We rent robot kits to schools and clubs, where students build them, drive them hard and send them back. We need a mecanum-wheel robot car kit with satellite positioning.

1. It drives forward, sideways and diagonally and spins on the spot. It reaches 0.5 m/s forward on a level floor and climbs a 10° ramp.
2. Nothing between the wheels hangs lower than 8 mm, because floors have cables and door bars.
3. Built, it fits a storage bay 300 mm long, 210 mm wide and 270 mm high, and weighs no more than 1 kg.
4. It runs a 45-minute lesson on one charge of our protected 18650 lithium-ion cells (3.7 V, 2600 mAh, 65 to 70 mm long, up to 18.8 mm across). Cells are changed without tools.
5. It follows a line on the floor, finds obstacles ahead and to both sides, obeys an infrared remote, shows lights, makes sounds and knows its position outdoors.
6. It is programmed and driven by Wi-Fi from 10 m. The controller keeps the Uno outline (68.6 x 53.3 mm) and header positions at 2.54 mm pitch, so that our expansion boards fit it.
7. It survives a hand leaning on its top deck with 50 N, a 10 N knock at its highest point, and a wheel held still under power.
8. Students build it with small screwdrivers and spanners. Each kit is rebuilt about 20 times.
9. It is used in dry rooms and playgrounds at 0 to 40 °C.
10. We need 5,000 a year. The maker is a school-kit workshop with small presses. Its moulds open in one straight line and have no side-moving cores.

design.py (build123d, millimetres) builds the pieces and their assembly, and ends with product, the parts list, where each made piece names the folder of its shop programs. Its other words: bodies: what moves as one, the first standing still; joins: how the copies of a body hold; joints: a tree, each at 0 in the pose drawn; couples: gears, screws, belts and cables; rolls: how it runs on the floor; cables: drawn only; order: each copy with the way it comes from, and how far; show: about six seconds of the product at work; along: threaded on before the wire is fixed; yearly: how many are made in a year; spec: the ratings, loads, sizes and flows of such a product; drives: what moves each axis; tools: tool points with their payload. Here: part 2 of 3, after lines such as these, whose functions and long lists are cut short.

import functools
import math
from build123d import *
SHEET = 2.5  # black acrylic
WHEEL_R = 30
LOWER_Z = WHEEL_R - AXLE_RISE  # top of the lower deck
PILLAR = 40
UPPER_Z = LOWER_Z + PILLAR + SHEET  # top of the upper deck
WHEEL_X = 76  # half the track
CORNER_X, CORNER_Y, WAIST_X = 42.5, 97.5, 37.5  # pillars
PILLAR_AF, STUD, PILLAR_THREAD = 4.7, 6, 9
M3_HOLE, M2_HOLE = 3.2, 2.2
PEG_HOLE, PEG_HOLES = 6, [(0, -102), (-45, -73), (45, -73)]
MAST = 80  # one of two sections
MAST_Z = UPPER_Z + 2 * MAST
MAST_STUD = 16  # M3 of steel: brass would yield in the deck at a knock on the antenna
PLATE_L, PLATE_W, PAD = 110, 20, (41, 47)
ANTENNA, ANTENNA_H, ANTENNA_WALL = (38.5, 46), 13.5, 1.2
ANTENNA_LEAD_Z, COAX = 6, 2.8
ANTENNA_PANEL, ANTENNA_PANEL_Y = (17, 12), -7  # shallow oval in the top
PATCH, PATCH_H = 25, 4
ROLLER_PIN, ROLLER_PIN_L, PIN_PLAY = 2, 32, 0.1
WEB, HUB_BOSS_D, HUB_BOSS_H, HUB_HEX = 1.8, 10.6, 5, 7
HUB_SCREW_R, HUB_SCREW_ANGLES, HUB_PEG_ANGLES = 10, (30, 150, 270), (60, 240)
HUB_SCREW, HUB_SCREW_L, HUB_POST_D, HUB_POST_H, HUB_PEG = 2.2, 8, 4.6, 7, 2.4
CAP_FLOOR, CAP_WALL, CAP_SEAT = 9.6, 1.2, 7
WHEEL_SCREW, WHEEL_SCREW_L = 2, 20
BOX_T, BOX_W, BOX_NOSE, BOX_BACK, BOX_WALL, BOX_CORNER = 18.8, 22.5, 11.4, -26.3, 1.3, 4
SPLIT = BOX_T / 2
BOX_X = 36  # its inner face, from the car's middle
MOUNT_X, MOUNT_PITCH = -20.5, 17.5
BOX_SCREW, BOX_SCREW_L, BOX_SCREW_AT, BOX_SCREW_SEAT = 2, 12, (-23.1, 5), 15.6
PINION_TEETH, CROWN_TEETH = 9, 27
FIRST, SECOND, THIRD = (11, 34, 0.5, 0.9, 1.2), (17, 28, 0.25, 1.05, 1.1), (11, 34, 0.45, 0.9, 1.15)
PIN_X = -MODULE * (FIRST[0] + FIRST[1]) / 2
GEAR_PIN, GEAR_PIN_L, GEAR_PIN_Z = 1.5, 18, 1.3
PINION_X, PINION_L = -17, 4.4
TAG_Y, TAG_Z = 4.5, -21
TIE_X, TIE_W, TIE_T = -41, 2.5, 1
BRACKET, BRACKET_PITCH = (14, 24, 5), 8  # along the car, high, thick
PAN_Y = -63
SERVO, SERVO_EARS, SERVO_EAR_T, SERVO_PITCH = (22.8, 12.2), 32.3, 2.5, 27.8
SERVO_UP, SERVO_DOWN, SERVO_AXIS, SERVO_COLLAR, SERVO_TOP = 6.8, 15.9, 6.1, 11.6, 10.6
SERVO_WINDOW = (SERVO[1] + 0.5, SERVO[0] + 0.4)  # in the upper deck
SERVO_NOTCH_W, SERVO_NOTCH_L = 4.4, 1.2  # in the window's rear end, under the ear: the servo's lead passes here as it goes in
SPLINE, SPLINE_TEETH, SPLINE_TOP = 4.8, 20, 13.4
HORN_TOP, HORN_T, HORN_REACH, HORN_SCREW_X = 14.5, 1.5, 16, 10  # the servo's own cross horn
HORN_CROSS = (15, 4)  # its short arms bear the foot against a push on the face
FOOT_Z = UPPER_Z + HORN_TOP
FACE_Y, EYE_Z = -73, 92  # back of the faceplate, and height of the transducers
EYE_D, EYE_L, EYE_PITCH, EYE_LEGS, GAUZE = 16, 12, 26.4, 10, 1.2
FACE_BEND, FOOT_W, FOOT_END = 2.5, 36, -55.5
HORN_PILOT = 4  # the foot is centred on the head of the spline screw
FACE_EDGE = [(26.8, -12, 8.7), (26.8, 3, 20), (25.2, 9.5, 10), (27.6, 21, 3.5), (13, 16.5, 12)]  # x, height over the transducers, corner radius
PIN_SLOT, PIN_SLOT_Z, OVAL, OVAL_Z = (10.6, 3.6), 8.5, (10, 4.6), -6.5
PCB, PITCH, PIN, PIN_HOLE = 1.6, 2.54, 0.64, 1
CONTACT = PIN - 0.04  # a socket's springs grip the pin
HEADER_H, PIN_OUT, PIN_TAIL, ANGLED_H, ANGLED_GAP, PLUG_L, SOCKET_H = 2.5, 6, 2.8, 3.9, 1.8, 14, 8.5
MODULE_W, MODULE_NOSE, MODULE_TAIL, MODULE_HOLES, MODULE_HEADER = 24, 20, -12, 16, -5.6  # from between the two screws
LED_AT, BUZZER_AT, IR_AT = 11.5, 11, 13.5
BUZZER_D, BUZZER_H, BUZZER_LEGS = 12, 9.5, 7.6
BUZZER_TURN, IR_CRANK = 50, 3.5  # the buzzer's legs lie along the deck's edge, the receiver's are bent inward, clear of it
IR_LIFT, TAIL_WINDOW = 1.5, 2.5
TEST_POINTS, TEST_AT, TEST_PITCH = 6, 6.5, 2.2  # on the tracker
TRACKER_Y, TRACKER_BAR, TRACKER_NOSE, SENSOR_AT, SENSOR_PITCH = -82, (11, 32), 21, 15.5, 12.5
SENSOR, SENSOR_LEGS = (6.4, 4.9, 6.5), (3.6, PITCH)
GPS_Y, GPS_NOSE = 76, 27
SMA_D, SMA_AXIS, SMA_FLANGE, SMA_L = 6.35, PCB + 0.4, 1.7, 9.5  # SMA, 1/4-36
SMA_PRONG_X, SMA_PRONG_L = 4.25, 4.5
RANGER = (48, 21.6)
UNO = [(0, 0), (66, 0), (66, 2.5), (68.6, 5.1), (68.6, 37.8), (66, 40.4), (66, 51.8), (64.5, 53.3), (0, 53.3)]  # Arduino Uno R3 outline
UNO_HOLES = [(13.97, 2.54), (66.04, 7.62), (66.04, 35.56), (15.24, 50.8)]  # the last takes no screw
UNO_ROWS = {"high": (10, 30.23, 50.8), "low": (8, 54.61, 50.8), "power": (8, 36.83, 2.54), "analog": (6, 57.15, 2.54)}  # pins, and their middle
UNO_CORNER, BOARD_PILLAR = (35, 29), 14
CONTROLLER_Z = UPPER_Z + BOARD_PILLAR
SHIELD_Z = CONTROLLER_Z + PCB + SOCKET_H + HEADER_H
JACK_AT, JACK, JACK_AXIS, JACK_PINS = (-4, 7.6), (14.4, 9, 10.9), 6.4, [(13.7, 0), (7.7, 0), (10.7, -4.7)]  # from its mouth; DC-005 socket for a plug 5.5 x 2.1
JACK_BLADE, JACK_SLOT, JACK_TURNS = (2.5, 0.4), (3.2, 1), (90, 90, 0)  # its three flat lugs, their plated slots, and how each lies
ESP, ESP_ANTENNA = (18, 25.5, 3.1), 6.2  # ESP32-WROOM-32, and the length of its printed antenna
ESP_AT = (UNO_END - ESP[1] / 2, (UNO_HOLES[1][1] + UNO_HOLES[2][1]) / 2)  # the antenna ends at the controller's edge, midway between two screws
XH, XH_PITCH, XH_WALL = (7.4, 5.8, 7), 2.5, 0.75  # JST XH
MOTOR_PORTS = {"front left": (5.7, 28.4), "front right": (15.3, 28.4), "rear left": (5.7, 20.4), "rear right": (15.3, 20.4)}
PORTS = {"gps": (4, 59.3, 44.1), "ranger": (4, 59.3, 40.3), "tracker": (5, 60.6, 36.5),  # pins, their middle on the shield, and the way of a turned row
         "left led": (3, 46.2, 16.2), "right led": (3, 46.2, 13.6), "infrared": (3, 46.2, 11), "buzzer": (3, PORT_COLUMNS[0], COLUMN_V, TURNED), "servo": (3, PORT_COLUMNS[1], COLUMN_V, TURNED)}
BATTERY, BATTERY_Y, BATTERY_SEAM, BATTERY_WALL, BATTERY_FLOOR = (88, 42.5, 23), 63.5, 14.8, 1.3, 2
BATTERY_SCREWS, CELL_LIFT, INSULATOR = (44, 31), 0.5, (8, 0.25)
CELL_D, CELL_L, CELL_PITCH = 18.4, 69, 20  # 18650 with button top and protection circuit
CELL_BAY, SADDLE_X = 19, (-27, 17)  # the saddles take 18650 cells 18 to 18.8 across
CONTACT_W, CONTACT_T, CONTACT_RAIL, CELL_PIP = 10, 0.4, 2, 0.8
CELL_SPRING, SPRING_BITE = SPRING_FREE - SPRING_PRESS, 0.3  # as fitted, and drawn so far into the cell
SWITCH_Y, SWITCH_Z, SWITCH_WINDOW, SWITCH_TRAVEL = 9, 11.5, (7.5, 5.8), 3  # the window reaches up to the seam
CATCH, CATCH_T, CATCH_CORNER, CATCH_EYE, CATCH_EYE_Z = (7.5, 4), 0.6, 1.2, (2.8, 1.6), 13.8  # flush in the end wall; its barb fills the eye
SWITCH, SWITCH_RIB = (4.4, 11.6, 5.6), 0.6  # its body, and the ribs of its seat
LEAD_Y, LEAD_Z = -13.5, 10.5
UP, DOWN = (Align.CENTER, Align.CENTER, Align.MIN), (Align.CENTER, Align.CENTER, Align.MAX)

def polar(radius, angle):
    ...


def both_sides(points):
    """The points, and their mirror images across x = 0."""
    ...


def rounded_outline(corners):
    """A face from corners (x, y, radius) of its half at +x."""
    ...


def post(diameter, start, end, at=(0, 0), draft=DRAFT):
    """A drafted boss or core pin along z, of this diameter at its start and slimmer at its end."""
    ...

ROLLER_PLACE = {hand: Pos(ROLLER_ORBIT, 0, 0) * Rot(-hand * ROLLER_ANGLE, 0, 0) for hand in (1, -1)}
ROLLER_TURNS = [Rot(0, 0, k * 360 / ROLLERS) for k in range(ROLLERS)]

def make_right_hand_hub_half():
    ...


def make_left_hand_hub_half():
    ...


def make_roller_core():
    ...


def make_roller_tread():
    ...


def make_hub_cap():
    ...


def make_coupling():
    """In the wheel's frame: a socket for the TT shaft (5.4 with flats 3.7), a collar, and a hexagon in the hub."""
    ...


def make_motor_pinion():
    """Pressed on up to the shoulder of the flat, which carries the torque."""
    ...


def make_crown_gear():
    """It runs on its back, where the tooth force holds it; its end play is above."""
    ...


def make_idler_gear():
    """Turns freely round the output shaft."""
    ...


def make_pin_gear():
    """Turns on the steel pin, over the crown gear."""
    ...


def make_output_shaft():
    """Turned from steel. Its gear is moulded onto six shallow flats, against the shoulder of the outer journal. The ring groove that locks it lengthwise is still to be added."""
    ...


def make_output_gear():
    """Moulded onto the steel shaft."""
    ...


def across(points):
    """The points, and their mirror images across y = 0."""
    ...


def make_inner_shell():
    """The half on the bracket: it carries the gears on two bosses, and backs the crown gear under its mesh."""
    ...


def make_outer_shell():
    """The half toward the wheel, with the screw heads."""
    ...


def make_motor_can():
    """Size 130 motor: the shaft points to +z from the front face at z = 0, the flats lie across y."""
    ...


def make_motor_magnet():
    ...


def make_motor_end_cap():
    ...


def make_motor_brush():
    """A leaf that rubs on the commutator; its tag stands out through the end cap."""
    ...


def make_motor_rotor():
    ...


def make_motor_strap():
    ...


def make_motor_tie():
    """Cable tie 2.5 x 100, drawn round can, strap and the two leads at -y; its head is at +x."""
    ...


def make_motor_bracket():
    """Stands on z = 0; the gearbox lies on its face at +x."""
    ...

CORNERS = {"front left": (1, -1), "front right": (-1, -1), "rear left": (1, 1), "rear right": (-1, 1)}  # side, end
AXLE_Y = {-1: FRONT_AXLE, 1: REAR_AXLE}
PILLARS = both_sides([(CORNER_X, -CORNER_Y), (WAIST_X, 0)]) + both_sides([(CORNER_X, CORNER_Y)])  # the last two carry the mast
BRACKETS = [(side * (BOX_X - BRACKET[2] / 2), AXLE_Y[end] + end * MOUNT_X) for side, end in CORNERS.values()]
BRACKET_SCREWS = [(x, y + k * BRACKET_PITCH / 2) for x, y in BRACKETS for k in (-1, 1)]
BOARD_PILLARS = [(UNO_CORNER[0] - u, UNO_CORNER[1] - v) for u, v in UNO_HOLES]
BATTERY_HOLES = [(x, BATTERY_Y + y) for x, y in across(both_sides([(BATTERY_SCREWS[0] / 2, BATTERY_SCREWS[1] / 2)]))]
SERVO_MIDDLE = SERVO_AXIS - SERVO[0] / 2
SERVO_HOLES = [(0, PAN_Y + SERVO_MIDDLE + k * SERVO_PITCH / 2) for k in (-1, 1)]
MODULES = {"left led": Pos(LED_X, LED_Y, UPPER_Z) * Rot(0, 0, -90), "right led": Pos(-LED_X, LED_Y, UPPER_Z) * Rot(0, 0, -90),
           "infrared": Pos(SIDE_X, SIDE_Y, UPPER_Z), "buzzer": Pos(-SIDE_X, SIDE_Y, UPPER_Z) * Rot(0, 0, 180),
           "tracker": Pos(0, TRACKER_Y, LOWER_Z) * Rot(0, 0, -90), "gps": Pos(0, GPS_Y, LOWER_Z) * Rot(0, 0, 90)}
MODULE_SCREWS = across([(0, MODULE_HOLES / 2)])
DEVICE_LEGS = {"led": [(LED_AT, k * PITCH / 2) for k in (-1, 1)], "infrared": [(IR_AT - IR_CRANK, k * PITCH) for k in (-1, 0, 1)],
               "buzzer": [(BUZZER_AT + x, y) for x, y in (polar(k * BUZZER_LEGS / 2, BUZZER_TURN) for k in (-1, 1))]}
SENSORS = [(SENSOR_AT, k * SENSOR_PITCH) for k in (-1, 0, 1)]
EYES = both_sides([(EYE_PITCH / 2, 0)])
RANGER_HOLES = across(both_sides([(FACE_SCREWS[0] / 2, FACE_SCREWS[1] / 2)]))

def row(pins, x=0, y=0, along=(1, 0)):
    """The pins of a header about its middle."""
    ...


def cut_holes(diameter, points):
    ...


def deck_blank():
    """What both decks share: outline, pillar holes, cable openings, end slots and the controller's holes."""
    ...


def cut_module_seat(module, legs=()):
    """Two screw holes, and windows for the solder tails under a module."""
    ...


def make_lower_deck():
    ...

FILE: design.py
def upper_deck_flat():
    with BuildSketch(mode=Mode.PRIVATE) as flat:
        add(deck_blank())
        cut_holes(M3_HOLE, BATTERY_HOLES)
        cut_holes(M2_HOLE, SERVO_HOLES)
        cut_holes(PEG_HOLE, PEG_HOLES)
        with Locations((0, PAN_Y + SERVO_MIDDLE)):  # window for a 9 g servo
            RectangleRounded(*SERVO_WINDOW, 0.4, mode=Mode.SUBTRACT)
            with Locations((0, SERVO_WINDOW[1] / 2)):
                RectangleRounded(SERVO_NOTCH_W, 2 * SERVO_NOTCH_L, 0.4, mode=Mode.SUBTRACT)
        with Locations(SERVO_HOLES[1]):  # the rear screw's hole opens into the notch
            Rectangle(M2_HOLE, M2_HOLE, align=(Align.CENTER, Align.MAX), mode=Mode.SUBTRACT)
        for module in ("left led", "right led", "infrared", "buzzer"):
            cut_module_seat(module, DEVICE_LEGS[module.split()[-1]])
    return flat.sketch


def make_upper_deck():
    with BuildPart() as deck:
        extrude(upper_deck_flat(), amount=SHEET)
    return deck.part


def antenna_plate_flat():
    with BuildSketch(mode=Mode.PRIVATE) as flat:
        RectangleRounded(PLATE_L, PLATE_W, 8)
        RectangleRounded(*PAD, 5)
        fillet([v for v in flat.vertices() if abs(abs(v.X) - PAD[0] / 2) < 0.01 and abs(abs(v.Y) - PLATE_W / 2) < 0.01], 2)
        cut_holes(M3_HOLE, both_sides([(CORNER_X, 0)]))
    return flat.sketch


def make_antenna_plate():
    with BuildPart() as plate:
        extrude(antenna_plate_flat(), amount=SHEET)
    return plate.part


def make_mast_section():
    with BuildPart() as mast:
        with BuildSketch():
            RegularPolygon(PILLAR_AF / 2, 6, major_radius=False)
        extrude(amount=MAST)
        with BuildSketch(Plane.XZ):  # turned ends break the hexagon's corners
            flat = PILLAR_AF / 2 - 0.05
            Polygon((0, 0), (flat, 0), (flat + 1, 1), (flat + 1, MAST - 1), (flat, MAST), (0, MAST), align=None)
        revolve(axis=Axis.Z, mode=Mode.INTERSECT)
        with Locations(Plane.XY.offset(MAST), -Plane.XY):
            Hole(1.5, PILLAR_THREAD)  # M3
            Hole(1.25, PILLAR_THREAD + 1.5)
    return mast.part


def pillar(length, stud=0):
    """A bought M3 standoff: tapped at both ends, or with a stud below."""
    with BuildPart() as standoff:
        Cylinder(0.59 * PILLAR_AF, length, align=UP)
        chamfer(standoff.edges().filter_by(GeomType.CIRCLE), 0.4)
        with BuildSketch():
            RegularPolygon(PILLAR_AF / 2, 6, major_radius=False, rotation=30)
        extrude(amount=length, mode=Mode.INTERSECT)
        with Locations((0, 0, length)):
            Cylinder(1.5, PILLAR_THREAD + 1, align=DOWN, mode=Mode.SUBTRACT)
        if stud:
            Cylinder(1.5, stud, align=DOWN)
        else:
            Cylinder(1.5, PILLAR_THREAD + 1, align=UP, mode=Mode.SUBTRACT)
    return standoff.part


def make_deck_pillar():
    return pillar(PILLAR)


def make_board_pillar():
    return pillar(BOARD_PILLAR, STUD)


BEND_Z = FOOT_Z + SHEET + FACE_BEND  # where the faceplate runs into its bend
BEND_Y = FACE_Y + FACE_BEND


def faceplate_flat():
    """The eared face, about the middle of the two transducers."""
    with BuildSketch(mode=Mode.PRIVATE) as flat:
        add(rounded_outline(FACE_EDGE))
        cut_holes(EYE_D + 0.4, EYES)
        cut_holes(M2_HOLE, RANGER_HOLES)
        with Locations((0, PIN_SLOT_Z)):
            RectangleRounded(*PIN_SLOT, 0.5, mode=Mode.SUBTRACT)
        with Locations((0, OVAL_Z)):
            SlotOverall(*OVAL, mode=Mode.SUBTRACT)
    return flat.sketch


def foot_flat():
    """The foot on the horn, about the pan axis."""
    with BuildSketch(mode=Mode.PRIVATE) as flat:
        add(rounded_outline([(FOOT_W / 2, BEND_Y - PAN_Y, 0), (FOOT_W / 2, FOOT_END - PAN_Y, 5)]))
        cut_holes(HORN_PILOT, [(0, 0)])
        cut_holes(1.8, both_sides([(HORN_SCREW_X, 0)]))
    return flat.sketch


def make_sensor_bracket():
    """One strip of acrylic, bent hot. The pan axis is z, the foot lies on z = 0."""
    with BuildPart() as bracket:
        extrude(foot_flat(), amount=SHEET)  # foot and bend
        with BuildSketch(Plane.YZ):
            with Locations((BEND_Y - PAN_Y, BEND_Z - FOOT_Z)):
                Circle(FACE_BEND + SHEET)
                Circle(FACE_BEND, mode=Mode.SUBTRACT)
                Rectangle(10, 10, align=Align.MAX, mode=Mode.INTERSECT)
        extrude(amount=FOOT_W / 2, both=True)
        with BuildSketch(Plane((0, FACE_Y - PAN_Y, EYE_Z - FOOT_Z), (1, 0, 0), (0, -1, 0))):
            add(faceplate_flat())
        extrude(amount=SHEET)
    return bracket.part


def make_servo_case():
    length, width = SERVO
    with BuildPart() as case:
        with BuildSketch(Plane.XY.offset(-SERVO_DOWN)):
            with Locations((SERVO_MIDDLE, 0)):
                RectangleRounded(length, width, 0.6)
        extrude(amount=SERVO_UP + SERVO_DOWN)
        for z in (-10.5, -1.5):  # seams between floor, middle and gear cover
            with BuildSketch(Plane.XY.offset(z)):
                with Locations((SERVO_MIDDLE, 0)):
                    Rectangle(length + 1, width + 1)
                    Rectangle(length - 0.5, width - 0.5, mode=Mode.SUBTRACT)
            extrude(amount=0.25, mode=Mode.SUBTRACT)
        with BuildSketch():
            with Locations((SERVO_MIDDLE, 0)):
                RectangleRounded(SERVO_EARS, width, 1)
                with GridLocations(SERVO_PITCH, 0, 2, 1):
                    Circle(M2_HOLE / 2, mode=Mode.SUBTRACT)
                with GridLocations(SERVO_EARS, 0, 2, 1):
                    Rectangle(3, 1.1, mode=Mode.SUBTRACT)
        extrude(amount=SERVO_EAR_T)
        with BuildSketch(Plane.XY.offset(SERVO_UP)):
            Circle(SERVO_COLLAR / 2)
            with Locations((-SERVO_COLLAR / 2 - 0.6, 0)):
                Circle(2.8)
        extrude(amount=SERVO_TOP - SERVO_UP)
        with Locations((0, 0, SERVO_TOP)):
            Hole(SPLINE / 2 + 0.05, 6)
    return case.part


def spline_section(diameter):
    with BuildSketch(mode=Mode.PRIVATE) as section:
        Polygon(*[polar(diameter / 2 - 0.3 * (k % 2), k * 180 / SPLINE_TEETH) for k in range(2 * SPLINE_TEETH)], align=None)
    return section.sketch


def make_servo_output():
    with BuildPart() as output:
        with Locations((0, 0, SERVO_TOP + 0.2)):
            Cylinder(SPLINE / 2, 6.1, align=DOWN)
        extrude(Pos(0, 0, SERVO_TOP + 0.2) * spline_section(SPLINE), amount=SPLINE_TOP - SERVO_TOP - 0.2)
        with Locations((0, 0, SPLINE_TOP)):
            Hole(0.8, 5)
    return output.part


def make_servo_horn():
    with BuildPart() as horn:
        with Locations((0, 0, HORN_TOP)):
            Cylinder(SPLINE / 2 + 1.1, HORN_TOP - SERVO_TOP - 0.4, align=DOWN)
        with BuildSketch(Plane.XY.offset(HORN_TOP)):
            add(rounded_outline([(1.9, -HORN_REACH, 1.7), (3.2, 0, 0), (1.9, HORN_REACH, 1.7)]))
            RectangleRounded(*HORN_CROSS, 1)
            cut_holes(1.1, across([(0, HORN_SCREW_X + k) for k in (-4, -2, 0, 2, 4)]))
        extrude(amount=-HORN_T)
        extrude(Pos(0, 0, SERVO_TOP) * spline_section(SPLINE + 0.04), amount=SPLINE_TOP - SERVO_TOP, mode=Mode.SUBTRACT)
        Hole(M2_HOLE / 2)
    return horn.part


def make_antenna_cover():
    with BuildPart() as cover:
        with BuildSketch():
            RectangleRounded(*ANTENNA, 6)
        extrude(amount=ANTENNA_H, taper=3)
        fillet(cover.faces().sort_by(Axis.Z)[-1].edges(), 4.5)
        with BuildSketch(Plane.XZ.offset(2 - ANTENNA[1] / 2)):  # boss round the lead
            with Locations((0, ANTENNA_LEAD_Z - 1)):
                Circle(4)
                Rectangle(8, ANTENNA_LEAD_Z - 1, align=(Align.CENTER, Align.MAX))
        extrude(amount=-3.5)
        fillet(cover.faces().sort_by(Axis.Y)[-1].edges(), 1)
        with BuildPart(mode=Mode.SUBTRACT) as room:
            with BuildSketch():
                RectangleRounded(*[size - 2 * ANTENNA_WALL for size in ANTENNA], 6 - ANTENNA_WALL)
            extrude(amount=ANTENNA_H - ANTENNA_WALL, taper=3)
            fillet(room.faces().sort_by(Axis.Z)[-1].edges(), 4.5 - ANTENNA_WALL)
        with BuildSketch(Plane.XY.offset(ANTENNA_H)):
            with Locations((0, ANTENNA_PANEL_Y)):
                Ellipse(*[size / 2 for size in ANTENNA_PANEL])
        extrude(amount=-0.3, mode=Mode.SUBTRACT)
        with Locations((0, ANTENNA[1] / 2, ANTENNA_LEAD_Z)):
            Cylinder(COAX / 2 + 0.1, 8, rotation=(90, 0, 0), mode=Mode.SUBTRACT)
    return cover.part


def make_antenna_base():
    with BuildPart() as base:
        with BuildSketch():
            RectangleRounded(*[size - 2 * ANTENNA_WALL for size in ANTENNA], 6 - ANTENNA_WALL)
        extrude(amount=ANTENNA_WALL, taper=3)
        with Locations((0, 0, ANTENNA_WALL)):
            with GridLocations(PATCH + 1, PATCH + 1, 2, 2):
                Cylinder(1.5, 3, align=UP)
    return base.part


def make_antenna_amplifier():
    with BuildPart() as board:
        Box(PATCH + 5, PATCH + 5, 1, align=UP)
        Box(PATCH - 3, PATCH - 3, 2.6, align=DOWN)  # screening can
    return board.part


def make_antenna_patch():
    with BuildPart() as patch:
        with BuildSketch():
            RectangleRounded(PATCH, PATCH, 3)
        extrude(amount=PATCH_H)
        with Locations((0, 0, PATCH_H)):
            Box(PATCH - 5, PATCH - 5, 0.1, align=UP)
        with Locations((0, 1.7, PATCH_H)):
            Cylinder(1.2, 0.6, align=UP)  # feed pin
    return patch.part


# ---------------------------------------------------------------- boards

def board_outline(name):
    with BuildSketch(mode=Mode.PRIVATE) as outline:
        if name == "uno":
            Polygon(*UNO, align=None)
            fillet(outline.vertices().group_by(Axis.X)[0], 1)
        elif name == "ranger":
            RectangleRounded(*RANGER, 2)
        else:
            nose = {"module": MODULE_NOSE, "tracker": TRACKER_NOSE, "gps": GPS_NOSE}[name]
            with Locations(((nose + MODULE_TAIL) / 2, 0)):
                Rectangle(nose - MODULE_TAIL, MODULE_W)
            if name == "tracker":
                with Locations((nose - TRACKER_BAR[0] / 2, 0)):
                    Rectangle(*TRACKER_BAR)
            fillet(outline.vertices(), 1 if name == "tracker" else 2)
    return outline.sketch


def bare_board(outline, screws, pins, screw_hole=M3_HOLE, slots=()):
    with BuildPart() as board:
        with BuildSketch():
            add(board_outline(outline))
            cut_holes(PIN_HOLE, pins)
            if screws:
                cut_holes(screw_hole, screws)
            for at, turn in slots:
                with Locations(at):
                    SlotOverall(*JACK_SLOT, rotation=turn, mode=Mode.SUBTRACT)
        extrude(amount=PCB)
    return board.part


def module_pins(count):
    return row(count, MODULE_HEADER, 0, (0, 1))


UNO_PINS = [pin for header in UNO_ROWS.values() for pin in row(*header)]
JACK_LEGS = [(JACK_AT[0] + x, JACK_AT[1] + y) for x, y in JACK_PINS]
SENSOR_PINS = across(both_sides([(SENSOR_LEGS[0] / 2, SENSOR_LEGS[1] / 2)]))
TEST_HOLES = [(TEST_AT, (k - (TEST_POINTS - 1) / 2) * TEST_PITCH) for k in range(TEST_POINTS)]
EYE_PINS = both_sides([(EYE_LEGS / 2, 0)])
XH_PINS = both_sides([(XH_PITCH / 2, 0)])


def spread(places, pins):
    return [(x + dx, y + dy) for x, y in places for dx, dy in pins]


def make_controller_board():
    return bare_board("uno", UNO_HOLES, UNO_PINS, slots=zip(JACK_LEGS, JACK_TURNS))


def make_shield_board():
    return bare_board("uno", [], UNO_PINS + [pin for port in PORTS.values() for pin in row(*port)] + spread(MOTOR_PORTS.values(), XH_PINS))


def make_led_board():
    return bare_board("module", MODULE_SCREWS, module_pins(3) + DEVICE_LEGS["led"])


def make_buzzer_board():
    return bare_board("module", MODULE_SCREWS, module_pins(3) + DEVICE_LEGS["buzzer"])


def make_infrared_board():
    return bare_board("module", MODULE_SCREWS, module_pins(3) + DEVICE_LEGS["infrared"])


def make_tracker_board():
    return bare_board("tracker", MODULE_SCREWS, module_pins(5) + spread(SENSORS, SENSOR_PINS) + TEST_HOLES)


def make_gps_board():
    return bare_board("gps", MODULE_SCREWS, module_pins(4))


def make_ranger_board():
    return bare_board("ranger", RANGER_HOLES, row(4, 0, PIN_SLOT_Z) + spread(EYES, EYE_PINS), M2_HOLE)


def add_legs(points, top=0):
    """Square legs that reach through a board whose face is z = 0."""
    with Locations(*[(x, y, top) for x, y in points]):
        Box(PIN, PIN, top + PIN_TAIL, align=DOWN)


def header_bar(pins):
    """The bar of a 2.54 pin header along x."""
    with BuildPart(mode=Mode.PRIVATE) as bar:
        with BuildSketch():
            with Locations(*row(pins)):
                RectangleRounded(PITCH + 0.1, 2.5, 0.4)
                Rectangle(PIN, PIN, mode=Mode.SUBTRACT)
            Rectangle(pins * PITCH, 3, mode=Mode.INTERSECT)
        extrude(amount=HEADER_H)
    return bar.part


def make_angled_pin():
    """It bends toward +y, over its bar."""
    with BuildPart() as pin:
        add_legs([(0, 0)], ANGLED_H + PIN / 2)
        with Locations((0, 0, ANGLED_H)):
            Box(PIN, ANGLED_GAP + PIN_OUT, PIN, align=(Align.CENTER, Align.MIN, Align.CENTER))
    return pin.part


def header(pins):
    with BuildPart() as strip:
        add(header_bar(pins))
        add_legs(row(pins), HEADER_H + PIN_OUT)
    return strip.part


def socket_strip(pins):
    with BuildPart() as strip:
        Box(pins * PITCH + 0.3, 2.5, SOCKET_H, align=UP)
        add_legs(row(pins))
        with Locations(*[(x, 0, SOCKET_H) for x, _ in row(pins)]):
            Box(CONTACT, CONTACT, PIN_OUT + 0.5, align=DOWN, mode=Mode.SUBTRACT)
    return strip.part


def crimp_plug(pins):
    """The housing on a jumper lead; its mouth is at z = 0."""
    with BuildPart() as plug:
        Box(pins * PITCH, 2.5, PLUG_L, align=UP)
        with Locations(*row(pins)):
            Box(CONTACT, CONTACT, PIN_OUT + 0.5, align=UP, mode=Mode.SUBTRACT)
            with Locations((0, 0, PLUG_L)):
                Box(1.7, 1.7, 2, align=DOWN, mode=Mode.SUBTRACT)
            with Locations((0, 1.25, PLUG_L / 2)):
                Box(1.4, 0.6, 3, mode=Mode.SUBTRACT)  # window of the contact's latch
    return plug.part


def make_motor_socket():
    length, width, height = XH
    with BuildPart() as socket:
        Box(*XH, align=UP)
        with Locations((0, 0, 2)):
            Box(length - 2 * XH_WALL, width - 2 * XH_WALL, height, align=UP, mode=Mode.SUBTRACT)
        with Locations(*[(x, width / 2, 3) for x in (-2, 2)]):
            Box(1.1, 2, height, align=UP, mode=Mode.SUBTRACT)  # keyways
        add_legs(XH_PINS, height - 1)
    return socket.part


def make_motor_plug():
    length, width, height = XH
    with BuildPart() as plug:
        with Locations((0, 0, 2)):
            Box(length - 2 * XH_WALL - 0.1, width - 2 * XH_WALL - 0.1, height - 1.5, align=UP)
        with Locations((0, 0, height + 0.5)):
            Box(length - 0.2, width - 1.4, 1.5, align=UP)
        with Locations(*[(x, width / 2 - XH_WALL, 3.2) for x in (-2, 2)]):
            Box(0.9, 1.2, height - 2.7, align=UP)  # keys
        with Locations(*XH_PINS):
            Box(CONTACT, CONTACT, height - 0.7, align=UP, mode=Mode.SUBTRACT)
            with Locations((0, 0, height + 2)):
                Box(1.7, 2, 1.5, align=DOWN, mode=Mode.SUBTRACT)
    return plug.part


def make_barrel_jack():
    """Its mouth is at x = 0 and faces -x."""
    length, width, height = JACK
    with BuildPart() as jack:
        Box(3.5, width, height, align=(Align.MIN, Align.CENTER, Align.MIN))
        with BuildSketch(Plane.YZ):
            Rectangle(width, JACK_AXIS, align=(Align.CENTER, Align.MIN))
            with Locations((0, JACK_AXIS)):
                Circle(4)
        extrude(amount=length)
        with BuildSketch(Plane.YZ):
            with Locations((0, JACK_AXIS)):
                Circle((5.5 - 0.04) / 2)  # its spring grips the plug
                Circle(2.1 / 2, mode=Mode.SUBTRACT)
        extrude(amount=10, mode=Mode.SUBTRACT)
        for at, turn in zip(JACK_PINS, JACK_TURNS):
            with Locations(Pos(*at, 3) * Rot(0, 0, turn)):
                Box(*JACK_BLADE, 3 + PIN_TAIL, align=DOWN)
    return jack.part


BARREL_PLUG_L, RELIEF_L = 22, 11


def make_barrel_plug():
    """5.5 x 2.1; its shoulder is at z = 0 and the lead leaves along +z."""
    with BuildPart() as plug:
        with BuildSketch(Plane.XZ):
            Polygon((2.1 / 2, -9.5), (5.2 / 2, -9.5), (5.5 / 2, -9.2), (5.5 / 2, 0), (4, 0), (4.5, 0.8), (4.5, BARREL_PLUG_L - 4), (3.6, BARREL_PLUG_L), (2.2, BARREL_PLUG_L),
                    (2.2, BARREL_PLUG_L + RELIEF_L), (0, BARREL_PLUG_L + RELIEF_L), (0, 0.5), (2.1 / 2, 0.5), align=None)
            with Locations(*[(4.5, z) for z in (5, 8, 11, 14)]):
                Circle(0.35, mode=Mode.SUBTRACT)  # grip rings
            for k in range(4):
                with Locations((2, BARREL_PLUG_L + RELIEF_L - k * RELIEF_L / 4)):
                    Rectangle(0.8 + 0.25 * k, 1.5, align=(Align.MIN, Align.MAX))  # ribs of the strain relief
        revolve(axis=Axis.Z)
    return plug.part


def make_esp32_module():
    """Its antenna points to +y."""
    with BuildPart() as module:
        Box(ESP[0], ESP[1], 0.8, align=UP)
        with Locations((0, -3, 0)):
            Box(15.8, 17.6, ESP[2], align=UP)
    return module.part


def make_led():
    with BuildPart() as led:
        with Locations((0, 0, 1)):
            Cylinder(2.9, 1, align=UP)
            Cylinder(2.5, 8.6, align=UP)
        fillet(led.faces().sort_by(Axis.Z)[-1].edges(), 2.4)
        add_legs([(0, y) for _, y in DEVICE_LEGS["led"]], 1)
        Cylinder(2.5, 1, align=UP)
    return led.part


def make_buzzer():
    with BuildPart() as buzzer:
        Cylinder(BUZZER_D / 2, BUZZER_H, align=UP)
        fillet(buzzer.faces().sort_by(Axis.Z)[-1].edges(), 0.5)
        with Locations((0, 0, BUZZER_H)):
            Hole(1, 2)
        add_legs([(x - BUZZER_AT, y) for x, y in DEVICE_LEGS["buzzer"]])
    return buzzer.part


def make_infrared_receiver():
    """In its screening cage; the lens looks to +x."""
    with BuildPart() as receiver:
        with Locations((0.6, 0, IR_LIFT)):
            Box(4, 6.6, 10 - IR_LIFT, align=UP)
        fillet(receiver.faces().sort_by(Axis.Z)[-1].edges().filter_by(Axis.Y), 1)
        with BuildSketch(Plane.YZ.offset(2.6)):
            with Locations((0, 6)):
                Rectangle(5, 5)
                for angle in (45, -45):
                    Rectangle(8, 0.6, rotation=angle, mode=Mode.SUBTRACT)
        extrude(amount=-1.2, mode=Mode.SUBTRACT)
        with BuildSketch(*[Plane.XZ.offset(y) for _, y in DEVICE_LEGS["infrared"]]):
            with BuildLine():
                Polyline((0, IR_LIFT + 1), (0, PIN / 2), (-IR_CRANK, PIN / 2), (-IR_CRANK, PIN / 2 - PIN_TAIL))
                offset(amount=PIN / 2, kind=Kind.INTERSECTION)
            make_face()
        extrude(amount=PIN / 2, both=True)
    return receiver.part


def make_line_sensor():
    with BuildPart() as sensor:
        Box(*SENSOR, align=UP)
        with Locations(*[(x, 0, SENSOR[2]) for x in (-1.6, 1.6)]):
            Hole(1.3, 1)
        add_legs(SENSOR_PINS)
    return sensor.part


def make_transducer_can():
    with BuildPart() as can:
        Cylinder(EYE_D / 2, EYE_L, align=UP)
        fillet(can.faces().sort_by(Axis.Z)[-1].edges(), 0.6)
        with Locations((0, 0, EYE_L)):
            Hole(EYE_D / 2 - 1.6, EYE_L - 2)
        add_legs(EYE_PINS)
    return can.part

def make_transducer_screen():
    """The black liner round the cone, and the gauze over it."""
    with BuildPart() as screen:
        with Locations((0, 0, 2)):
            Cylinder(EYE_D / 2 - 1.6, EYE_L - 2.6, align=UP)
        add(post(EYE_D - 4, EYE_L - 0.6, EYE_L - 3, draft=25), mode=Mode.SUBTRACT)
        with BuildSketch(Plane.XY.offset(EYE_L - 0.6)):
            Circle(EYE_D / 2 - 1.6)
            with Locations(*[at for at in GridLocations(GAUZE, GAUZE, 10, 10).local_locations if at.position.length < EYE_D / 2 - 2.4]):
                Rectangle(GAUZE - 0.3, GAUZE - 0.3, mode=Mode.SUBTRACT)
        extrude(amount=0.2)
    return screen.part


def make_transducer_cone():
    with BuildPart() as cone:
        with Locations((0, 0, EYE_L - 3)):
            Cylinder(3.8, 0.8, align=UP)
        add(post(7, EYE_L - 2.2, EYE_L - 2.9, draft=76), mode=Mode.SUBTRACT)
    return cone.part


def make_sma_jack():
    """Edge mount; the board's edge is z = 0 and the thread points to +z."""
    with BuildPart() as jack:
        Box(9.5, 7.9, SMA_FLANGE, align=UP)
        Cylinder(SMA_D / 2, SMA_L, align=UP)
        with Locations((0, 0, SMA_L)):
            Hole(2.3, 1.9)
        with Locations(*both_sides([(SMA_PRONG_X, PCB - SMA_AXIS + 0.5), (SMA_PRONG_X, -SMA_AXIS - 0.5)])):
            Box(1, 1, SMA_PRONG_L, align=DOWN)
        Box(0.8, 2 * (SMA_AXIS - PCB), SMA_PRONG_L, align=DOWN)
    return jack.part


SMA_PLUG_L, SMA_GRIP = 13, 4.5


def make_sma_plug():
    with BuildPart() as plug:
        with BuildSketch():
            RegularPolygon(4, 6, major_radius=False)
        extrude(amount=6)
        Cylinder(3.8, 8, align=UP)
        Cylinder(2.2, SMA_PLUG_L, align=UP)
        Cylinder(SMA_D / 2, SMA_GRIP, align=UP, mode=Mode.SUBTRACT)
    return plug.part


# ---------------------------------------------------------------- battery box

CELL_Z = BATTERY_FLOOR + CELL_LIFT + CELL_D / 2
BAY_START = BATTERY_WALL + CONTACT_RAIL / 2 - BATTERY[0] / 2
BAY_END = BAY_START + 2 * CONTACT_T + CELL_SPRING + CELL_L + CELL_PIP
BOX_END = BATTERY[0] / 2


@functools.cache
def battery_hull():
    with BuildPart(mode=Mode.PRIVATE) as hull:
        Box(*BATTERY, align=UP)
        fillet(hull.edges().filter_by(Axis.X), 2.5)
        fillet(hull.faces().filter_by(Axis.X).edges(), 0.7)
        with Locations((0, 0, BATTERY_FLOOR)):
            Box(BATTERY[0] - 2 * BATTERY_WALL, BATTERY[1] - 2 * BATTERY_WALL, BATTERY[2] - BATTERY_FLOOR - BATTERY_WALL, align=UP, mode=Mode.SUBTRACT)
        with Locations((BOX_END, SWITCH_Y, BATTERY_SEAM)):
            Box(4, *SWITCH_WINDOW, align=DOWN, mode=Mode.SUBTRACT)
        with Locations((BOX_END, LEAD_Y, LEAD_Z)):
            Cylinder(2, 4, rotation=(0, 90, 0), mode=Mode.SUBTRACT)
    return hull.part


BOX_ENDS = [Plane((side * BOX_END, 0, 0), (0, side, 0), (side, 0, 0)) for side in (1, -1)]


@functools.cache
def lid_share():
    """All that belongs to the lid: what lies over the seam, its two catches, and the tongue over the lead. All lie flush, with hairline joints, so the shut box looks plain."""
    with BuildPart(mode=Mode.PRIVATE) as share:
        with Locations((0, 0, BATTERY_SEAM)):
            Box(*[2 * size for size in BATTERY], align=UP)
            with Locations((BOX_END, LEAD_Y)):
                Box(2 * BATTERY_WALL, 4, BATTERY_SEAM - LEAD_Z, align=DOWN)
        with BuildSketch(*BOX_ENDS):
            with Locations((0, BATTERY_SEAM)):
                RectangleRounded(CATCH[0], 2 * CATCH[1], CATCH_CORNER)
            with Locations((0, CATCH_EYE_Z)):
                Rectangle(*CATCH_EYE, mode=Mode.SUBTRACT)
        extrude(amount=-CATCH_T)
    return share.part


def make_battery_case():
    with BuildPart() as case:
        add(battery_hull())
        add(lid_share(), mode=Mode.SUBTRACT)
        with Locations((BAY_END, 0, BATTERY_FLOOR)):  # bulkhead and the rib between the cells
            Box(BATTERY_WALL, BATTERY[1] - 2 * BATTERY_WALL, BATTERY_SEAM - BATTERY_FLOOR, align=(Align.MIN, Align.CENTER, Align.MIN))
            Box(BAY_END - BAY_START - 2, 1, BATTERY_SEAM - BATTERY_FLOOR, align=(Align.MAX, Align.CENTER, Align.MIN))
        with BuildSketch(*[Plane.YZ.offset(x) for x in SADDLE_X]):  # saddles
            with Locations((0, BATTERY_FLOOR)):
                Rectangle(BATTERY[1] - 2 * BATTERY_WALL, BATTERY_SEAM - BATTERY_FLOOR, align=(Align.CENTER, Align.MIN))
            with Locations(*both_sides([(CELL_PITCH / 2, BATTERY_FLOOR + CELL_LIFT + CELL_BAY / 2)])):
                Circle(CELL_BAY / 2, mode=Mode.SUBTRACT)
        extrude(amount=0.5, both=True)
        with BuildSketch(Plane.YZ.offset(sum(SADDLE_X) / 2)):  # the cells click in past these lips, midway along the walls, which give to a thicker cell
            with Locations((0, CELL_Z)):
                Rectangle(BATTERY[1] - 2 * BATTERY_WALL, BATTERY_SEAM - CELL_Z, align=(Align.CENTER, Align.MIN))
            with Locations(*both_sides([(CELL_PITCH / 2, CELL_Z)])):
                Circle(CELL_D / 2, mode=Mode.SUBTRACT)
        extrude(amount=1, both=True)
        for x, way, plates in ((BAY_START, 1, [(0, CELL_PITCH + CONTACT_W)]), (BAY_END, -1, both_sides([(CELL_PITCH / 2, CONTACT_W)]))):
            for y, width in plates:  # rails that the contacts are pushed into
                with Locations((x, y, BATTERY_FLOOR)):
                    with GridLocations(0, width + 0.8, 1, 2):
                        Box(CONTACT_RAIL, 1.6, BATTERY_SEAM - BATTERY_FLOOR, align=UP)
                    if width > CELL_PITCH:  # the long strip has a third, between the cells
                        Box(CONTACT_RAIL, 6, BATTERY_SEAM - BATTERY_FLOOR, align=UP)
                with Locations((x + way * CONTACT_T / 2, y, CELL_Z - CONTACT_W / 2)):
                    Box(CONTACT_T - 0.04, width, CONTACT_W, align=UP, mode=Mode.SUBTRACT)
        with Locations((BOX_END - BATTERY_WALL, SWITCH_Y, BATTERY_FLOOR)):  # the seat that the switch is pushed into
            Box(SWITCH[0] + SWITCH_RIB, SWITCH[1] + 2 * SWITCH_RIB, BATTERY_SEAM - BATTERY_FLOOR, align=(Align.MAX, Align.CENTER, Align.MIN))
            Box(SWITCH[0] + SWITCH_RIB, SWITCH[1] - 2, BATTERY_SEAM - BATTERY_FLOOR, align=(Align.MAX, Align.CENTER, Align.MIN), mode=Mode.SUBTRACT)
        with Locations((BOX_END - BATTERY_WALL, SWITCH_Y, SWITCH_Z - SWITCH[2] / 2)):
            Box(SWITCH[0], SWITCH[1] - 0.04, BATTERY_SEAM, align=(Align.MAX, Align.CENTER, Align.MIN), mode=Mode.SUBTRACT)
        with BuildSketch(Plane.XZ):  # a ramp on each barb lifts the catch over it
            top = CATCH_EYE_Z + CATCH_EYE[1] / 2
            Polygon((BOX_END, top - 2 * CATCH_T), (BOX_END, top), (BOX_END - CATCH_T, top), align=None)
            mirror(about=Plane.YZ)
        extrude(amount=CATCH_EYE[0] / 2, both=True, mode=Mode.SUBTRACT)
        with Locations(*[(x, y - BATTERY_Y, BATTERY_FLOOR) for x, y in BATTERY_HOLES]):
            CounterSinkHole(M3_HOLE / 2, 6.3 / 2, counter_sink_angle=90)
    return case.part


def make_battery_lid():
    with BuildPart() as lid:
        add(battery_hull())
        add(lid_share(), mode=Mode.INTERSECT)
    return lid.part


def contact(poles):
    """A plated strip on the plane x = 0, with a pip (+) or a conical spring (-) toward +x for each cell."""
    with BuildPart() as strip:
        with Locations((0, sum(poles) / len(poles), 0)):
            Box(CONTACT_T, max(poles) - min(poles) + CONTACT_W, CONTACT_W, align=(Align.MIN, Align.CENTER, Align.CENTER))
        for y, pole in poles.items():
            with Locations(Plane((CONTACT_T, y, 0), z_dir=(1, 0, 0))):
                if pole == "+":
                    Cone(2.5, 2, CELL_PIP, align=UP)
                else:
                    Cone(4.5, 2.8, CELL_SPRING + SPRING_BITE, align=UP)
                    Cone(4, 2.3, CELL_SPRING + SPRING_BITE, align=UP, mode=Mode.SUBTRACT)
    return strip.part


def make_link_contact():
    return contact({-CELL_PITCH / 2: "+", CELL_PITCH / 2: "-"})


def make_plus_contact():
    return contact({0: "+"})


def make_minus_contact():
    return contact({0: "-"})


def make_switch_body():
    """Against the inside of the end wall, which is x = 0."""
    with BuildPart() as body:
        Box(*SWITCH, align=(Align.MAX, Align.CENTER, Align.CENTER))
        Box(2, 3.6 + SWITCH_TRAVEL, 3.2, align=(Align.MAX, Align.CENTER, Align.CENTER), mode=Mode.SUBTRACT)
        with Locations((-2, 0, 0)):
            Box(1.4, 3.6 + SWITCH_TRAVEL, 4.6, align=(Align.MIN, Align.CENTER, Align.CENTER), mode=Mode.SUBTRACT)
        with Locations((-5.4, SWITCH_TRAVEL, 0), (-5.4, 0, 0)):
            Box(2, 0.4, 1.2)
    return body.part


def make_switch_slider():
    with BuildPart() as slider:
        with Locations((-1.95, 0, 0)):
            Box(4, 3.6, 3.1, align=(Align.MIN, Align.CENTER, Align.CENTER))
            Box(1.3, 3.6, 4.5, align=(Align.MIN, Align.CENTER, Align.CENTER))
    return slider.part


def make_insulator():
    """Lies between a screw's head and the cell."""
    with BuildPart() as disc:
        Cylinder(INSULATOR[0] / 2, INSULATOR[1], align=UP)
    return disc.part


def make_cell():
    with BuildPart() as cell:
        Cylinder(CELL_D / 2, CELL_L - 1.5, align=UP)
        chamfer(cell.edges().filter_by(GeomType.CIRCLE), 0.4)
        Cylinder(3.3, CELL_L, align=UP)
    return cell.part


# ---------------------------------------------------------------- fasteners

def pan_screw(d, length, tapping=False):
    """ISO 7045, or a tapping screw with its point."""
    head, high = (1.9 * d, 0.83 * d) if tapping else {2: (4, 1.6), 3: (5.6, 2.4)}[d]
    tip, point = (0.1 * d, 0.8 * d) if tapping else (0.38 * d, 0.12 * d)
    with BuildPart() as screw:
        with BuildSketch(Plane.XZ):
            with BuildLine():
                Polyline((0.3 * head, high), (0, high), (0, -length), (tip, -length), (d / 2, point - length), (d / 2, 0), (head / 2, 0), (head / 2, 0.45 * high))
                SagittaArc((0.3 * head, high), (head / 2, 0.45 * high), 0.08 * high)
            make_face()
        revolve(axis=Axis.Z)
        with Locations((0, 0, high)):
            with PolarLocations(0, 2, angular_range=180):
                Box(0.5 * head, 0.12 * head, 0.5 * high, align=DOWN, mode=Mode.SUBTRACT)
    return screw.part


def make_countersunk_screw():
    with BuildPart() as screw:
        Cylinder(1.5, 8, align=DOWN)
        Cone(1.5, 6.3 / 2, 1.65, align=DOWN)
        with PolarLocations(0, 2, angular_range=180):
            Box(2.8, 0.7, 1.2, align=DOWN, mode=Mode.SUBTRACT)
    return screw.part


def make_mast_stud():
    """ISO 4026 M3."""
    with BuildPart() as stud:
        Cylinder(1.5, MAST_STUD, align=DOWN)
        chamfer(stud.edges().sort_by(Axis.Z)[0], 0.36)
        with BuildSketch():
            RegularPolygon(0.75, 6, major_radius=False)
        extrude(amount=-2, mode=Mode.SUBTRACT)
    return stud.part


NUT = {2: (4, 1.6), 3: (5.5, 2.4)}  # ISO 4032: across flats, high


def nut(d):
    flats, high = NUT[d]
    with BuildPart() as hexagon:
        Cylinder(0.58 * flats, high, align=UP)
        chamfer(hexagon.edges().filter_by(GeomType.CIRCLE), 0.07 * flats)
        with BuildSketch():
            RegularPolygon(flats / 2, 6, major_radius=False)
        extrude(amount=high, mode=Mode.INTERSECT)
        Hole(d / 2)
    return hexagon.part


def make_lock_nut():
    """ISO 10511 M3, with its nylon insert."""
    with BuildPart() as locked:
        add(nut(3))
        with Locations((0, 0, NUT[3][1])):
            Cylinder(2.6, 1.6, align=UP)
        fillet(locked.faces().sort_by(Axis.Z)[-1].edges(), 0.4)
        Hole(1.5)
    return locked.part


def dowel(d, length):
    with BuildPart() as pin:
        Cylinder(d / 2, length, align=UP)
        chamfer(pin.edges().filter_by(GeomType.CIRCLE), d / 10)
    return pin.part


# ---------------------------------------------------------------- where everything stands

FLIP = Rot(180, 0, 0)
WHEEL_TURN = {"front left": 2, "front right": 7, "rear left": 38, "rear right": 17}
HAND = {corner: -side * end for corner, (side, end) in CORNERS.items()}  # seen from above, the top rollers form an X
GEARBOX = {corner: Plane((side * BOX_X, AXLE_Y[end], WHEEL_R), (0, end, 0), (side, 0, 0)).location for corner, (side, end) in CORNERS.items()}
MOTOR = {corner: box * Plane((BOX_BACK, 0, SPLIT), (0, 1, 0), (1, 0, 0)).location for corner, box in GEARBOX.items()}
WHEEL = {corner: box * Pos(0, 0, WHEEL_X - BOX_X) * Rot(0, 0, WHEEL_TURN[corner]) for corner, box in GEARBOX.items()}
ROLLER_PLACES = [wheel * turn * ROLLER_PLACE[HAND[corner]] for corner, wheel in WHEEL.items() for turn in ROLLER_TURNS]


def gear_train(corner):
    """The places of one gearbox's wheels, each turned so that its teeth mesh with the next."""
    shaft = WHEEL_TURN[corner]
    pin_gear = (180 - (shaft - 180) * THIRD[1]) / THIRD[0]
    idler = 180 + (180 - pin_gear * SECOND[1]) / SECOND[0]
    crown = (180 - (idler - 180) * FIRST[1]) / FIRST[0]
    rotor = (180 - (crown - 180) * CROWN_TEETH) / PINION_TEETH - 90
    box, pin = GEARBOX[corner], GEARBOX[corner] * Pos(PIN_X, 0, 0)
    return {"shaft": box * Rot(0, 0, shaft), "pin gear": pin * Rot(0, 0, pin_gear), "idler": box * Rot(0, 0, idler),
            "crown": pin * Rot(0, 0, crown), "rotor": MOTOR[corner] * Rot(0, 0, rotor)}


TRAINS = [gear_train(corner) for corner in CORNERS]
CONTROLLER = Pos(*UNO_CORNER, CONTROLLER_Z) * Rot(0, 0, 180)
SHIELD = Pos(*UNO_CORNER, SHIELD_Z) * Rot(0, 0, 180)
SERVO_PLACE = Pos(0, PAN_Y, UPPER_Z) * Rot(0, 0, 90)
RANGER_PLACE = Plane((0, FACE_Y, EYE_Z), (-1, 0, 0), (0, 1, 0)).location
BATTERY_PLACE = Pos(0, BATTERY_Y, UPPER_Z)
ANTENNA_PLACE = Pos(0, CORNER_Y, MAST_Z + SHEET)
SMA_PLACE = Plane((0, GPS_Y + GPS_NOSE, LOWER_Z + SMA_AXIS), (-1, 0, 0), (0, 1, 0)).location
BARREL_PLACE = CONTROLLER * Pos(*JACK_AT, PCB + JACK_AXIS) * Rot(0, -90, 0)
DEVICE_HEADERS = {**{name: place * Pos(MODULE_HEADER, 0, PCB) * Rot(0, 0, 90) for name, place in MODULES.items()}, "ranger": RANGER_PLACE * Pos(0, PIN_SLOT_Z, PCB)}
ANGLED_PINS = [(name, at) for name in DEVICE_HEADERS for at in row(PORTS[name][0])]
SHIELD_HEADERS = {name: SHIELD * Pos(u, v, PCB) * Rot(0, 0, 90 if turned else 0) for name, (_, u, v, *turned) in PORTS.items()}
DEVICE_PLUGS = {name: place * Pos(0, ANGLED_GAP, ANGLED_H) * Rot(-90, 0, 0) for name, place in DEVICE_HEADERS.items()}
SHIELD_PLUGS = {name: place * Pos(0, 0, HEADER_H) for name, place in SHIELD_HEADERS.items()}
MOTOR_SOCKETS = {corner: SHIELD * Pos(*at, PCB) for corner, at in MOTOR_PORTS.items()}
MODULE_BOLTS = [place * Pos(*at, PCB) for place in MODULES.values() for at in MODULE_SCREWS]
MOTOR_BOLTS = [box * Pos(*at) for box in GEARBOX.values() for at in across([(MOUNT_X, MOUNT_PITCH / 2)])]
UNDER_UPPER = UPPER_Z - SHEET


def with_pins(count, places):
    return [name for name in places if PORTS[name][0] == count]


def connectors(count, *tables):
    return [table[name] for table in tables for name in with_pins(count, table)]


def uno_rows(count, board):
    return [board * Pos(u, v) for pins, u, v in UNO_ROWS.values() if pins == count]


def hub_halves(hand):
    return [WHEEL[corner] * turn for corner in CORNERS if HAND[corner] == hand for turn in (FLIP, Pos())]


def copies(piece, places):
    return [place * piece for place in places]


if __name__ == "__main__":
    m3x10, m3_nut, m2x10, m2_nut = pan_screw(3, 10), nut(3), pan_screw(2, 10), nut(2)
    assembly = Compound(children=[
        Pos(0, 0, LOWER_Z - SHEET) * make_lower_deck(),  # Lower deck-1
        Pos(0, 0, UNDER_UPPER) * make_upper_deck(),  # Upper deck-1
        *copies(make_deck_pillar(), [Pos(*at, LOWER_Z) for at in PILLARS]),  # Deck pillar
        *copies(make_board_pillar(), [Pos(*at, UPPER_Z) for at in BOARD_PILLARS]),  # Board pillar
        *copies(make_mast_section(), [Pos(*at, UPPER_Z + k * MAST) * Rot(0, 0, 30) for k in (0, 1) for at in PILLARS[-2:]]),  # Mast section
        *copies(make_mast_stud(), [Pos(*at, z + MAST_STUD / 2) for z in (UPPER_Z - SHEET / 2, UPPER_Z + MAST) for at in PILLARS[-2:]]),  # Mast stud
        Pos(0, CORNER_Y, MAST_Z) * make_antenna_plate(),  # Antenna plate-1
        ANTENNA_PLACE * make_antenna_base(),  # Antenna base-1
        ANTENNA_PLACE * make_antenna_cover(),  # Antenna cover-1
        ANTENNA_PLACE * Pos(0, 0, ANTENNA_WALL + 3) * make_antenna_amplifier(),  # Antenna amplifier-1
        ANTENNA_PLACE * Pos(0, 0, ANTENNA_WALL + 4) * make_antenna_patch(),  # Antenna patch-1

        *copies(make_motor_bracket(), [Pos(*at, LOWER_Z) for at in BRACKETS]),  # Motor bracket
        *copies(make_inner_shell(), GEARBOX.values()),  # Inner shell
        *copies(make_outer_shell(), GEARBOX.values()),  # Outer shell
        *copies(dowel(GEAR_PIN, GEAR_PIN_L), [box * Pos(PIN_X, 0, GEAR_PIN_Z) for box in GEARBOX.values()]),  # Gear pin
        *copies(make_crown_gear(), [train["crown"] for train in TRAINS]),  # Crown gear
        *copies(make_idler_gear(), [train["idler"] for train in TRAINS]),  # Idler gear
        *copies(make_pin_gear(), [train["pin gear"] for train in TRAINS]),  # Pin gear
        *copies(make_output_shaft(), [train["shaft"] for train in TRAINS]),  # Output shaft
        *copies(make_output_gear(), [train["shaft"] for train in TRAINS]),  # Output gear
        *copies(make_motor_pinion(), [train["rotor"] * Pos(0, 0, PINION_X - BOX_BACK - PINION_L) for train in TRAINS]),  # Motor pinion
        *copies(make_motor_rotor(), [train["rotor"] for train in TRAINS]),  # Motor rotor
        *copies(make_motor_can(), MOTOR.values()),  # Motor can
        *copies(make_motor_end_cap(), MOTOR.values()),  # Motor end cap
        *copies(make_motor_magnet(), [motor * Rot(0, 0, turn) for motor in MOTOR.values() for turn in (0, 180)]),  # Motor magnet
        *copies(make_motor_brush(), [motor * Pos(0, 0, TAG_Z) * Rot(0, turn, 0) for motor in MOTOR.values() for turn in (0, 180)]),  # Motor brush
        *copies(make_motor_strap(), GEARBOX.values()),  # Motor strap
        *copies(make_motor_tie(), [motor * Pos(0, 0, TIE_X - BOX_BACK) * Rot(0, 90 + 90 * HAND[corner], 0) for corner, motor in MOTOR.items()]),  # Motor tie
        *copies(pan_screw(BOX_SCREW, BOX_SCREW_L, True), [box * Pos(*at, BOX_SCREW_SEAT) for box in GEARBOX.values() for at in across([BOX_SCREW_AT])]),  # Gearbox screw
        *copies(pan_screw(3, 30), [bolt * Pos(0, 0, BOX_T) for bolt in MOTOR_BOLTS]),  # Motor screw
        *copies(make_lock_nut(), [bolt * Pos(0, 0, -BRACKET[2]) * FLIP for bolt in MOTOR_BOLTS]),  # Motor nut
        *copies(m3x10, [Pos(*at, LOWER_Z - SHEET) * FLIP for at in BRACKET_SCREWS]),  # Bracket screw

        *copies(make_coupling(), WHEEL.values()),  # Coupling
        *copies(make_right_hand_hub_half(), hub_halves(1)),  # Right-hand hub half
        *copies(make_left_hand_hub_half(), hub_halves(-1)),  # Left-hand hub half
        *copies(make_roller_core(), ROLLER_PLACES),  # Roller core
        *copies(make_roller_tread(), ROLLER_PLACES),  # Roller tread
        *copies(dowel(ROLLER_PIN, ROLLER_PIN_L), [place * Pos(0, 0, -ROLLER_PIN_L / 2) for place in ROLLER_PLACES]),  # Roller pin
        *copies(pan_screw(HUB_SCREW, HUB_SCREW_L, True), [wheel * Pos(*polar(HUB_SCREW_R, HAND[corner] * angle), -WEB) * FLIP for corner, wheel in WHEEL.items() for angle in HUB_SCREW_ANGLES]),  # Hub screw
        *copies(make_hub_cap(), WHEEL.values()),  # Hub cap
        *copies(pan_screw(WHEEL_SCREW, WHEEL_SCREW_L), [wheel * Pos(0, 0, CAP_SEAT) for wheel in WHEEL.values()]),  # Wheel screw

        SERVO_PLACE * make_servo_case(),  # Servo case-1
        SERVO_PLACE * make_servo_output(),  # Servo output-1
        SERVO_PLACE * make_servo_horn(),  # Servo horn-1
        SERVO_PLACE * Pos(0, 0, HORN_TOP) * pan_screw(2, 5, True),  # Spline screw-1
        *copies(m2x10, [Pos(*at, UPPER_Z + SERVO_EAR_T) for at in SERVO_HOLES]),  # Servo screw
        *copies(m2_nut, [Pos(*at, UNDER_UPPER) * FLIP for at in SERVO_HOLES]),  # Servo nut
        Pos(0, PAN_Y, FOOT_Z) * make_sensor_bracket(),  # Sensor bracket-1
        *copies(pan_screw(1.4, 5, True), [Pos(*at, FOOT_Z + SHEET) for at in both_sides([(HORN_SCREW_X, PAN_Y)])]),  # Horn screw
        RANGER_PLACE * make_ranger_board(),  # Ranger board-1
        *copies(make_transducer_can(), [RANGER_PLACE * Pos(*at) * FLIP for at in EYES]),  # Transducer can
        *copies(make_transducer_screen(), [RANGER_PLACE * Pos(*at) * FLIP for at in EYES]),  # Transducer screen
        *copies(make_transducer_cone(), [RANGER_PLACE * Pos(*at) * FLIP for at in EYES]),  # Transducer cone
        *copies(m2x10, [RANGER_PLACE * Pos(*at, -SHEET) * FLIP for at in RANGER_HOLES]),  # Ranger screw
        *copies(m2_nut, [RANGER_PLACE * Pos(*at, PCB) for at in RANGER_HOLES]),  # Ranger nut

        CONTROLLER * make_controller_board(),  # Controller board-1
        CONTROLLER * Pos(*ESP_AT, PCB) * Rot(0, 0, -90) * make_esp32_module(),  # ESP32 module-1
        CONTROLLER * Pos(*JACK_AT, PCB) * make_barrel_jack(),  # Barrel jack-1
        BARREL_PLACE * make_barrel_plug(),  # Barrel plug-1
        *copies(socket_strip(10), uno_rows(10, CONTROLLER * Pos(0, 0, PCB))),  # Socket 10-way
        *copies(socket_strip(8), uno_rows(8, CONTROLLER * Pos(0, 0, PCB))),  # Socket 8-way
        *copies(socket_strip(6), uno_rows(6, CONTROLLER * Pos(0, 0, PCB))),  # Socket 6-way
        SHIELD * make_shield_board(),  # Shield board-1
        *copies(header(10), [place * FLIP for place in uno_rows(10, SHIELD)]),  # Header 10-way
        *copies(header(8), [place * FLIP for place in uno_rows(8, SHIELD)]),  # Header 8-way
        *copies(header(6), [place * FLIP for place in uno_rows(6, SHIELD)]),  # Header 6-way
        *copies(header(5), connectors(5, SHIELD_HEADERS)),  # Header 5-way
        *copies(header(4), connectors(4, SHIELD_HEADERS)),  # Header 4-way
        *copies(header(3), connectors(3, SHIELD_HEADERS)),  # Header 3-way
        *copies(header_bar(5), connectors(5, DEVICE_HEADERS)),  # Angled header 5-way
        *copies(header_bar(4), connectors(4, DEVICE_HEADERS)),  # Angled header 4-way
        *copies(header_bar(3), connectors(3, DEVICE_HEADERS)),  # Angled header 3-way
        *copies(make_angled_pin(), [DEVICE_HEADERS[name] * Pos(*at) for name, at in ANGLED_PINS]),  # Angled pin
        *copies(crimp_plug(5), connectors(5, SHIELD_PLUGS, DEVICE_PLUGS)),  # Plug 5-way
        *copies(crimp_plug(4), connectors(4, SHIELD_PLUGS, DEVICE_PLUGS)),  # Plug 4-way
        *copies(crimp_plug(3), connectors(3, SHIELD_PLUGS, DEVICE_PLUGS)),  # Plug 3-way
        *copies(make_motor_socket(), MOTOR_SOCKETS.values()),  # Motor socket
        *copies(make_motor_plug(), MOTOR_SOCKETS.values()),  # Motor plug

        *copies(make_led_board(), [MODULES["left led"], MODULES["right led"]]),  # LED board
        *copies(make_led(), [MODULES[name] * Pos(LED_AT, 0, PCB) for name in ("left led", "right led")]),  # LED
        MODULES["infrared"] * make_infrared_board(),  # Infrared board-1
        MODULES["infrared"] * Pos(IR_AT, 0, PCB) * make_infrared_receiver(),  # Infrared receiver-1
        MODULES["buzzer"] * make_buzzer_board(),  # Buzzer board-1
        MODULES["buzzer"] * Pos(BUZZER_AT, 0, PCB) * make_buzzer(),  # Buzzer-1
        MODULES["tracker"] * make_tracker_board(),  # Tracker board-1
        *copies(make_line_sensor(), [MODULES["tracker"] * Pos(*at) * FLIP for at in SENSORS]),  # Line sensor
        MODULES["gps"] * make_gps_board(),  # GPS board-1
        SMA_PLACE * make_sma_jack(),  # SMA jack-1
        SMA_PLACE * Pos(0, 0, SMA_L - SMA_GRIP) * make_sma_plug(),  # SMA plug-1
        *copies(m3x10, MODULE_BOLTS),  # Module screw
        *copies(m3_nut, [bolt * Pos(0, 0, -PCB - SHEET) * FLIP for bolt in MODULE_BOLTS]),  # Module nut

        BATTERY_PLACE * make_battery_case(),  # Battery case-1
        BATTERY_PLACE * make_battery_lid(),  # Battery lid-1
        BATTERY_PLACE * Pos(BAY_START, 0, CELL_Z) * make_link_contact(),  # Link contact-1
        BATTERY_PLACE * Pos(BAY_END, CELL_PITCH / 2, CELL_Z) * Rot(0, 0, 180) * make_plus_contact(),  # Plus contact-1
        BATTERY_PLACE * Pos(BAY_END, -CELL_PITCH / 2, CELL_Z) * Rot(0, 0, 180) * make_minus_contact(),  # Minus contact-1
        BATTERY_PLACE * Pos(BOX_END - BATTERY_WALL, SWITCH_Y, SWITCH_Z) * make_switch_body(),  # Switch body-1
        BATTERY_PLACE * Pos(BOX_END - BATTERY_WALL, SWITCH_Y - SWITCH_TRAVEL / 2, SWITCH_Z) * make_switch_slider(),  # Switch slider-1
        BATTERY_PLACE * Pos(BAY_START + CONTACT_T + CELL_SPRING, CELL_PITCH / 2, CELL_Z) * Rot(0, 90, 0) * (cell := make_cell()),  # Cell-1
        BATTERY_PLACE * Pos(BAY_END - CONTACT_T - CELL_SPRING, -CELL_PITCH / 2, CELL_Z) * Rot(0, -90, 0) * cell,  # Cell-2
        *copies(make_countersunk_screw(), [Pos(*at, UPPER_Z + BATTERY_FLOOR) for at in BATTERY_HOLES]),  # Battery screw
        *copies(make_insulator(), [Pos(*at, UPPER_Z + BATTERY_FLOOR) for at in BATTERY_HOLES]),  # Insulator
        *copies(m3_nut, [Pos(*at, UNDER_UPPER) * FLIP for at in BATTERY_HOLES]),  # Battery nut

        *copies(m3x10, [Pos(*at, LOWER_Z - SHEET) * FLIP for at in PILLARS]),  # Lower deck screw
        *copies(m3x10, [Pos(*at, UPPER_Z) for at in PILLARS[:-2]]),  # Upper deck screw
        *copies(m3x10, [Pos(*at, MAST_Z + SHEET) for at in PILLARS[-2:]]),  # Mast screw
        *copies(m3x10, [Pos(*at, CONTROLLER_Z + PCB) for at in BOARD_PILLARS[:3]]),  # Controller screw
        *copies(m3_nut, [Pos(*at, UNDER_UPPER) * FLIP for at in BOARD_PILLARS]),  # Pillar nut
    ])


# ---------------------------------------------------------------- wiring

def point(place, *at):
    return (place * Pos(*at)).position


def way(place, *direction):
    return point(place, *direction) - place.position


def plug_end(place, pins, body="frame"):
    """Where the wires leave a crimp housing, and which way."""
    return body, [point(place, x, 0, PLUG_L - 2) for x, _ in row(pins)], way(place, 0, 0, 1)
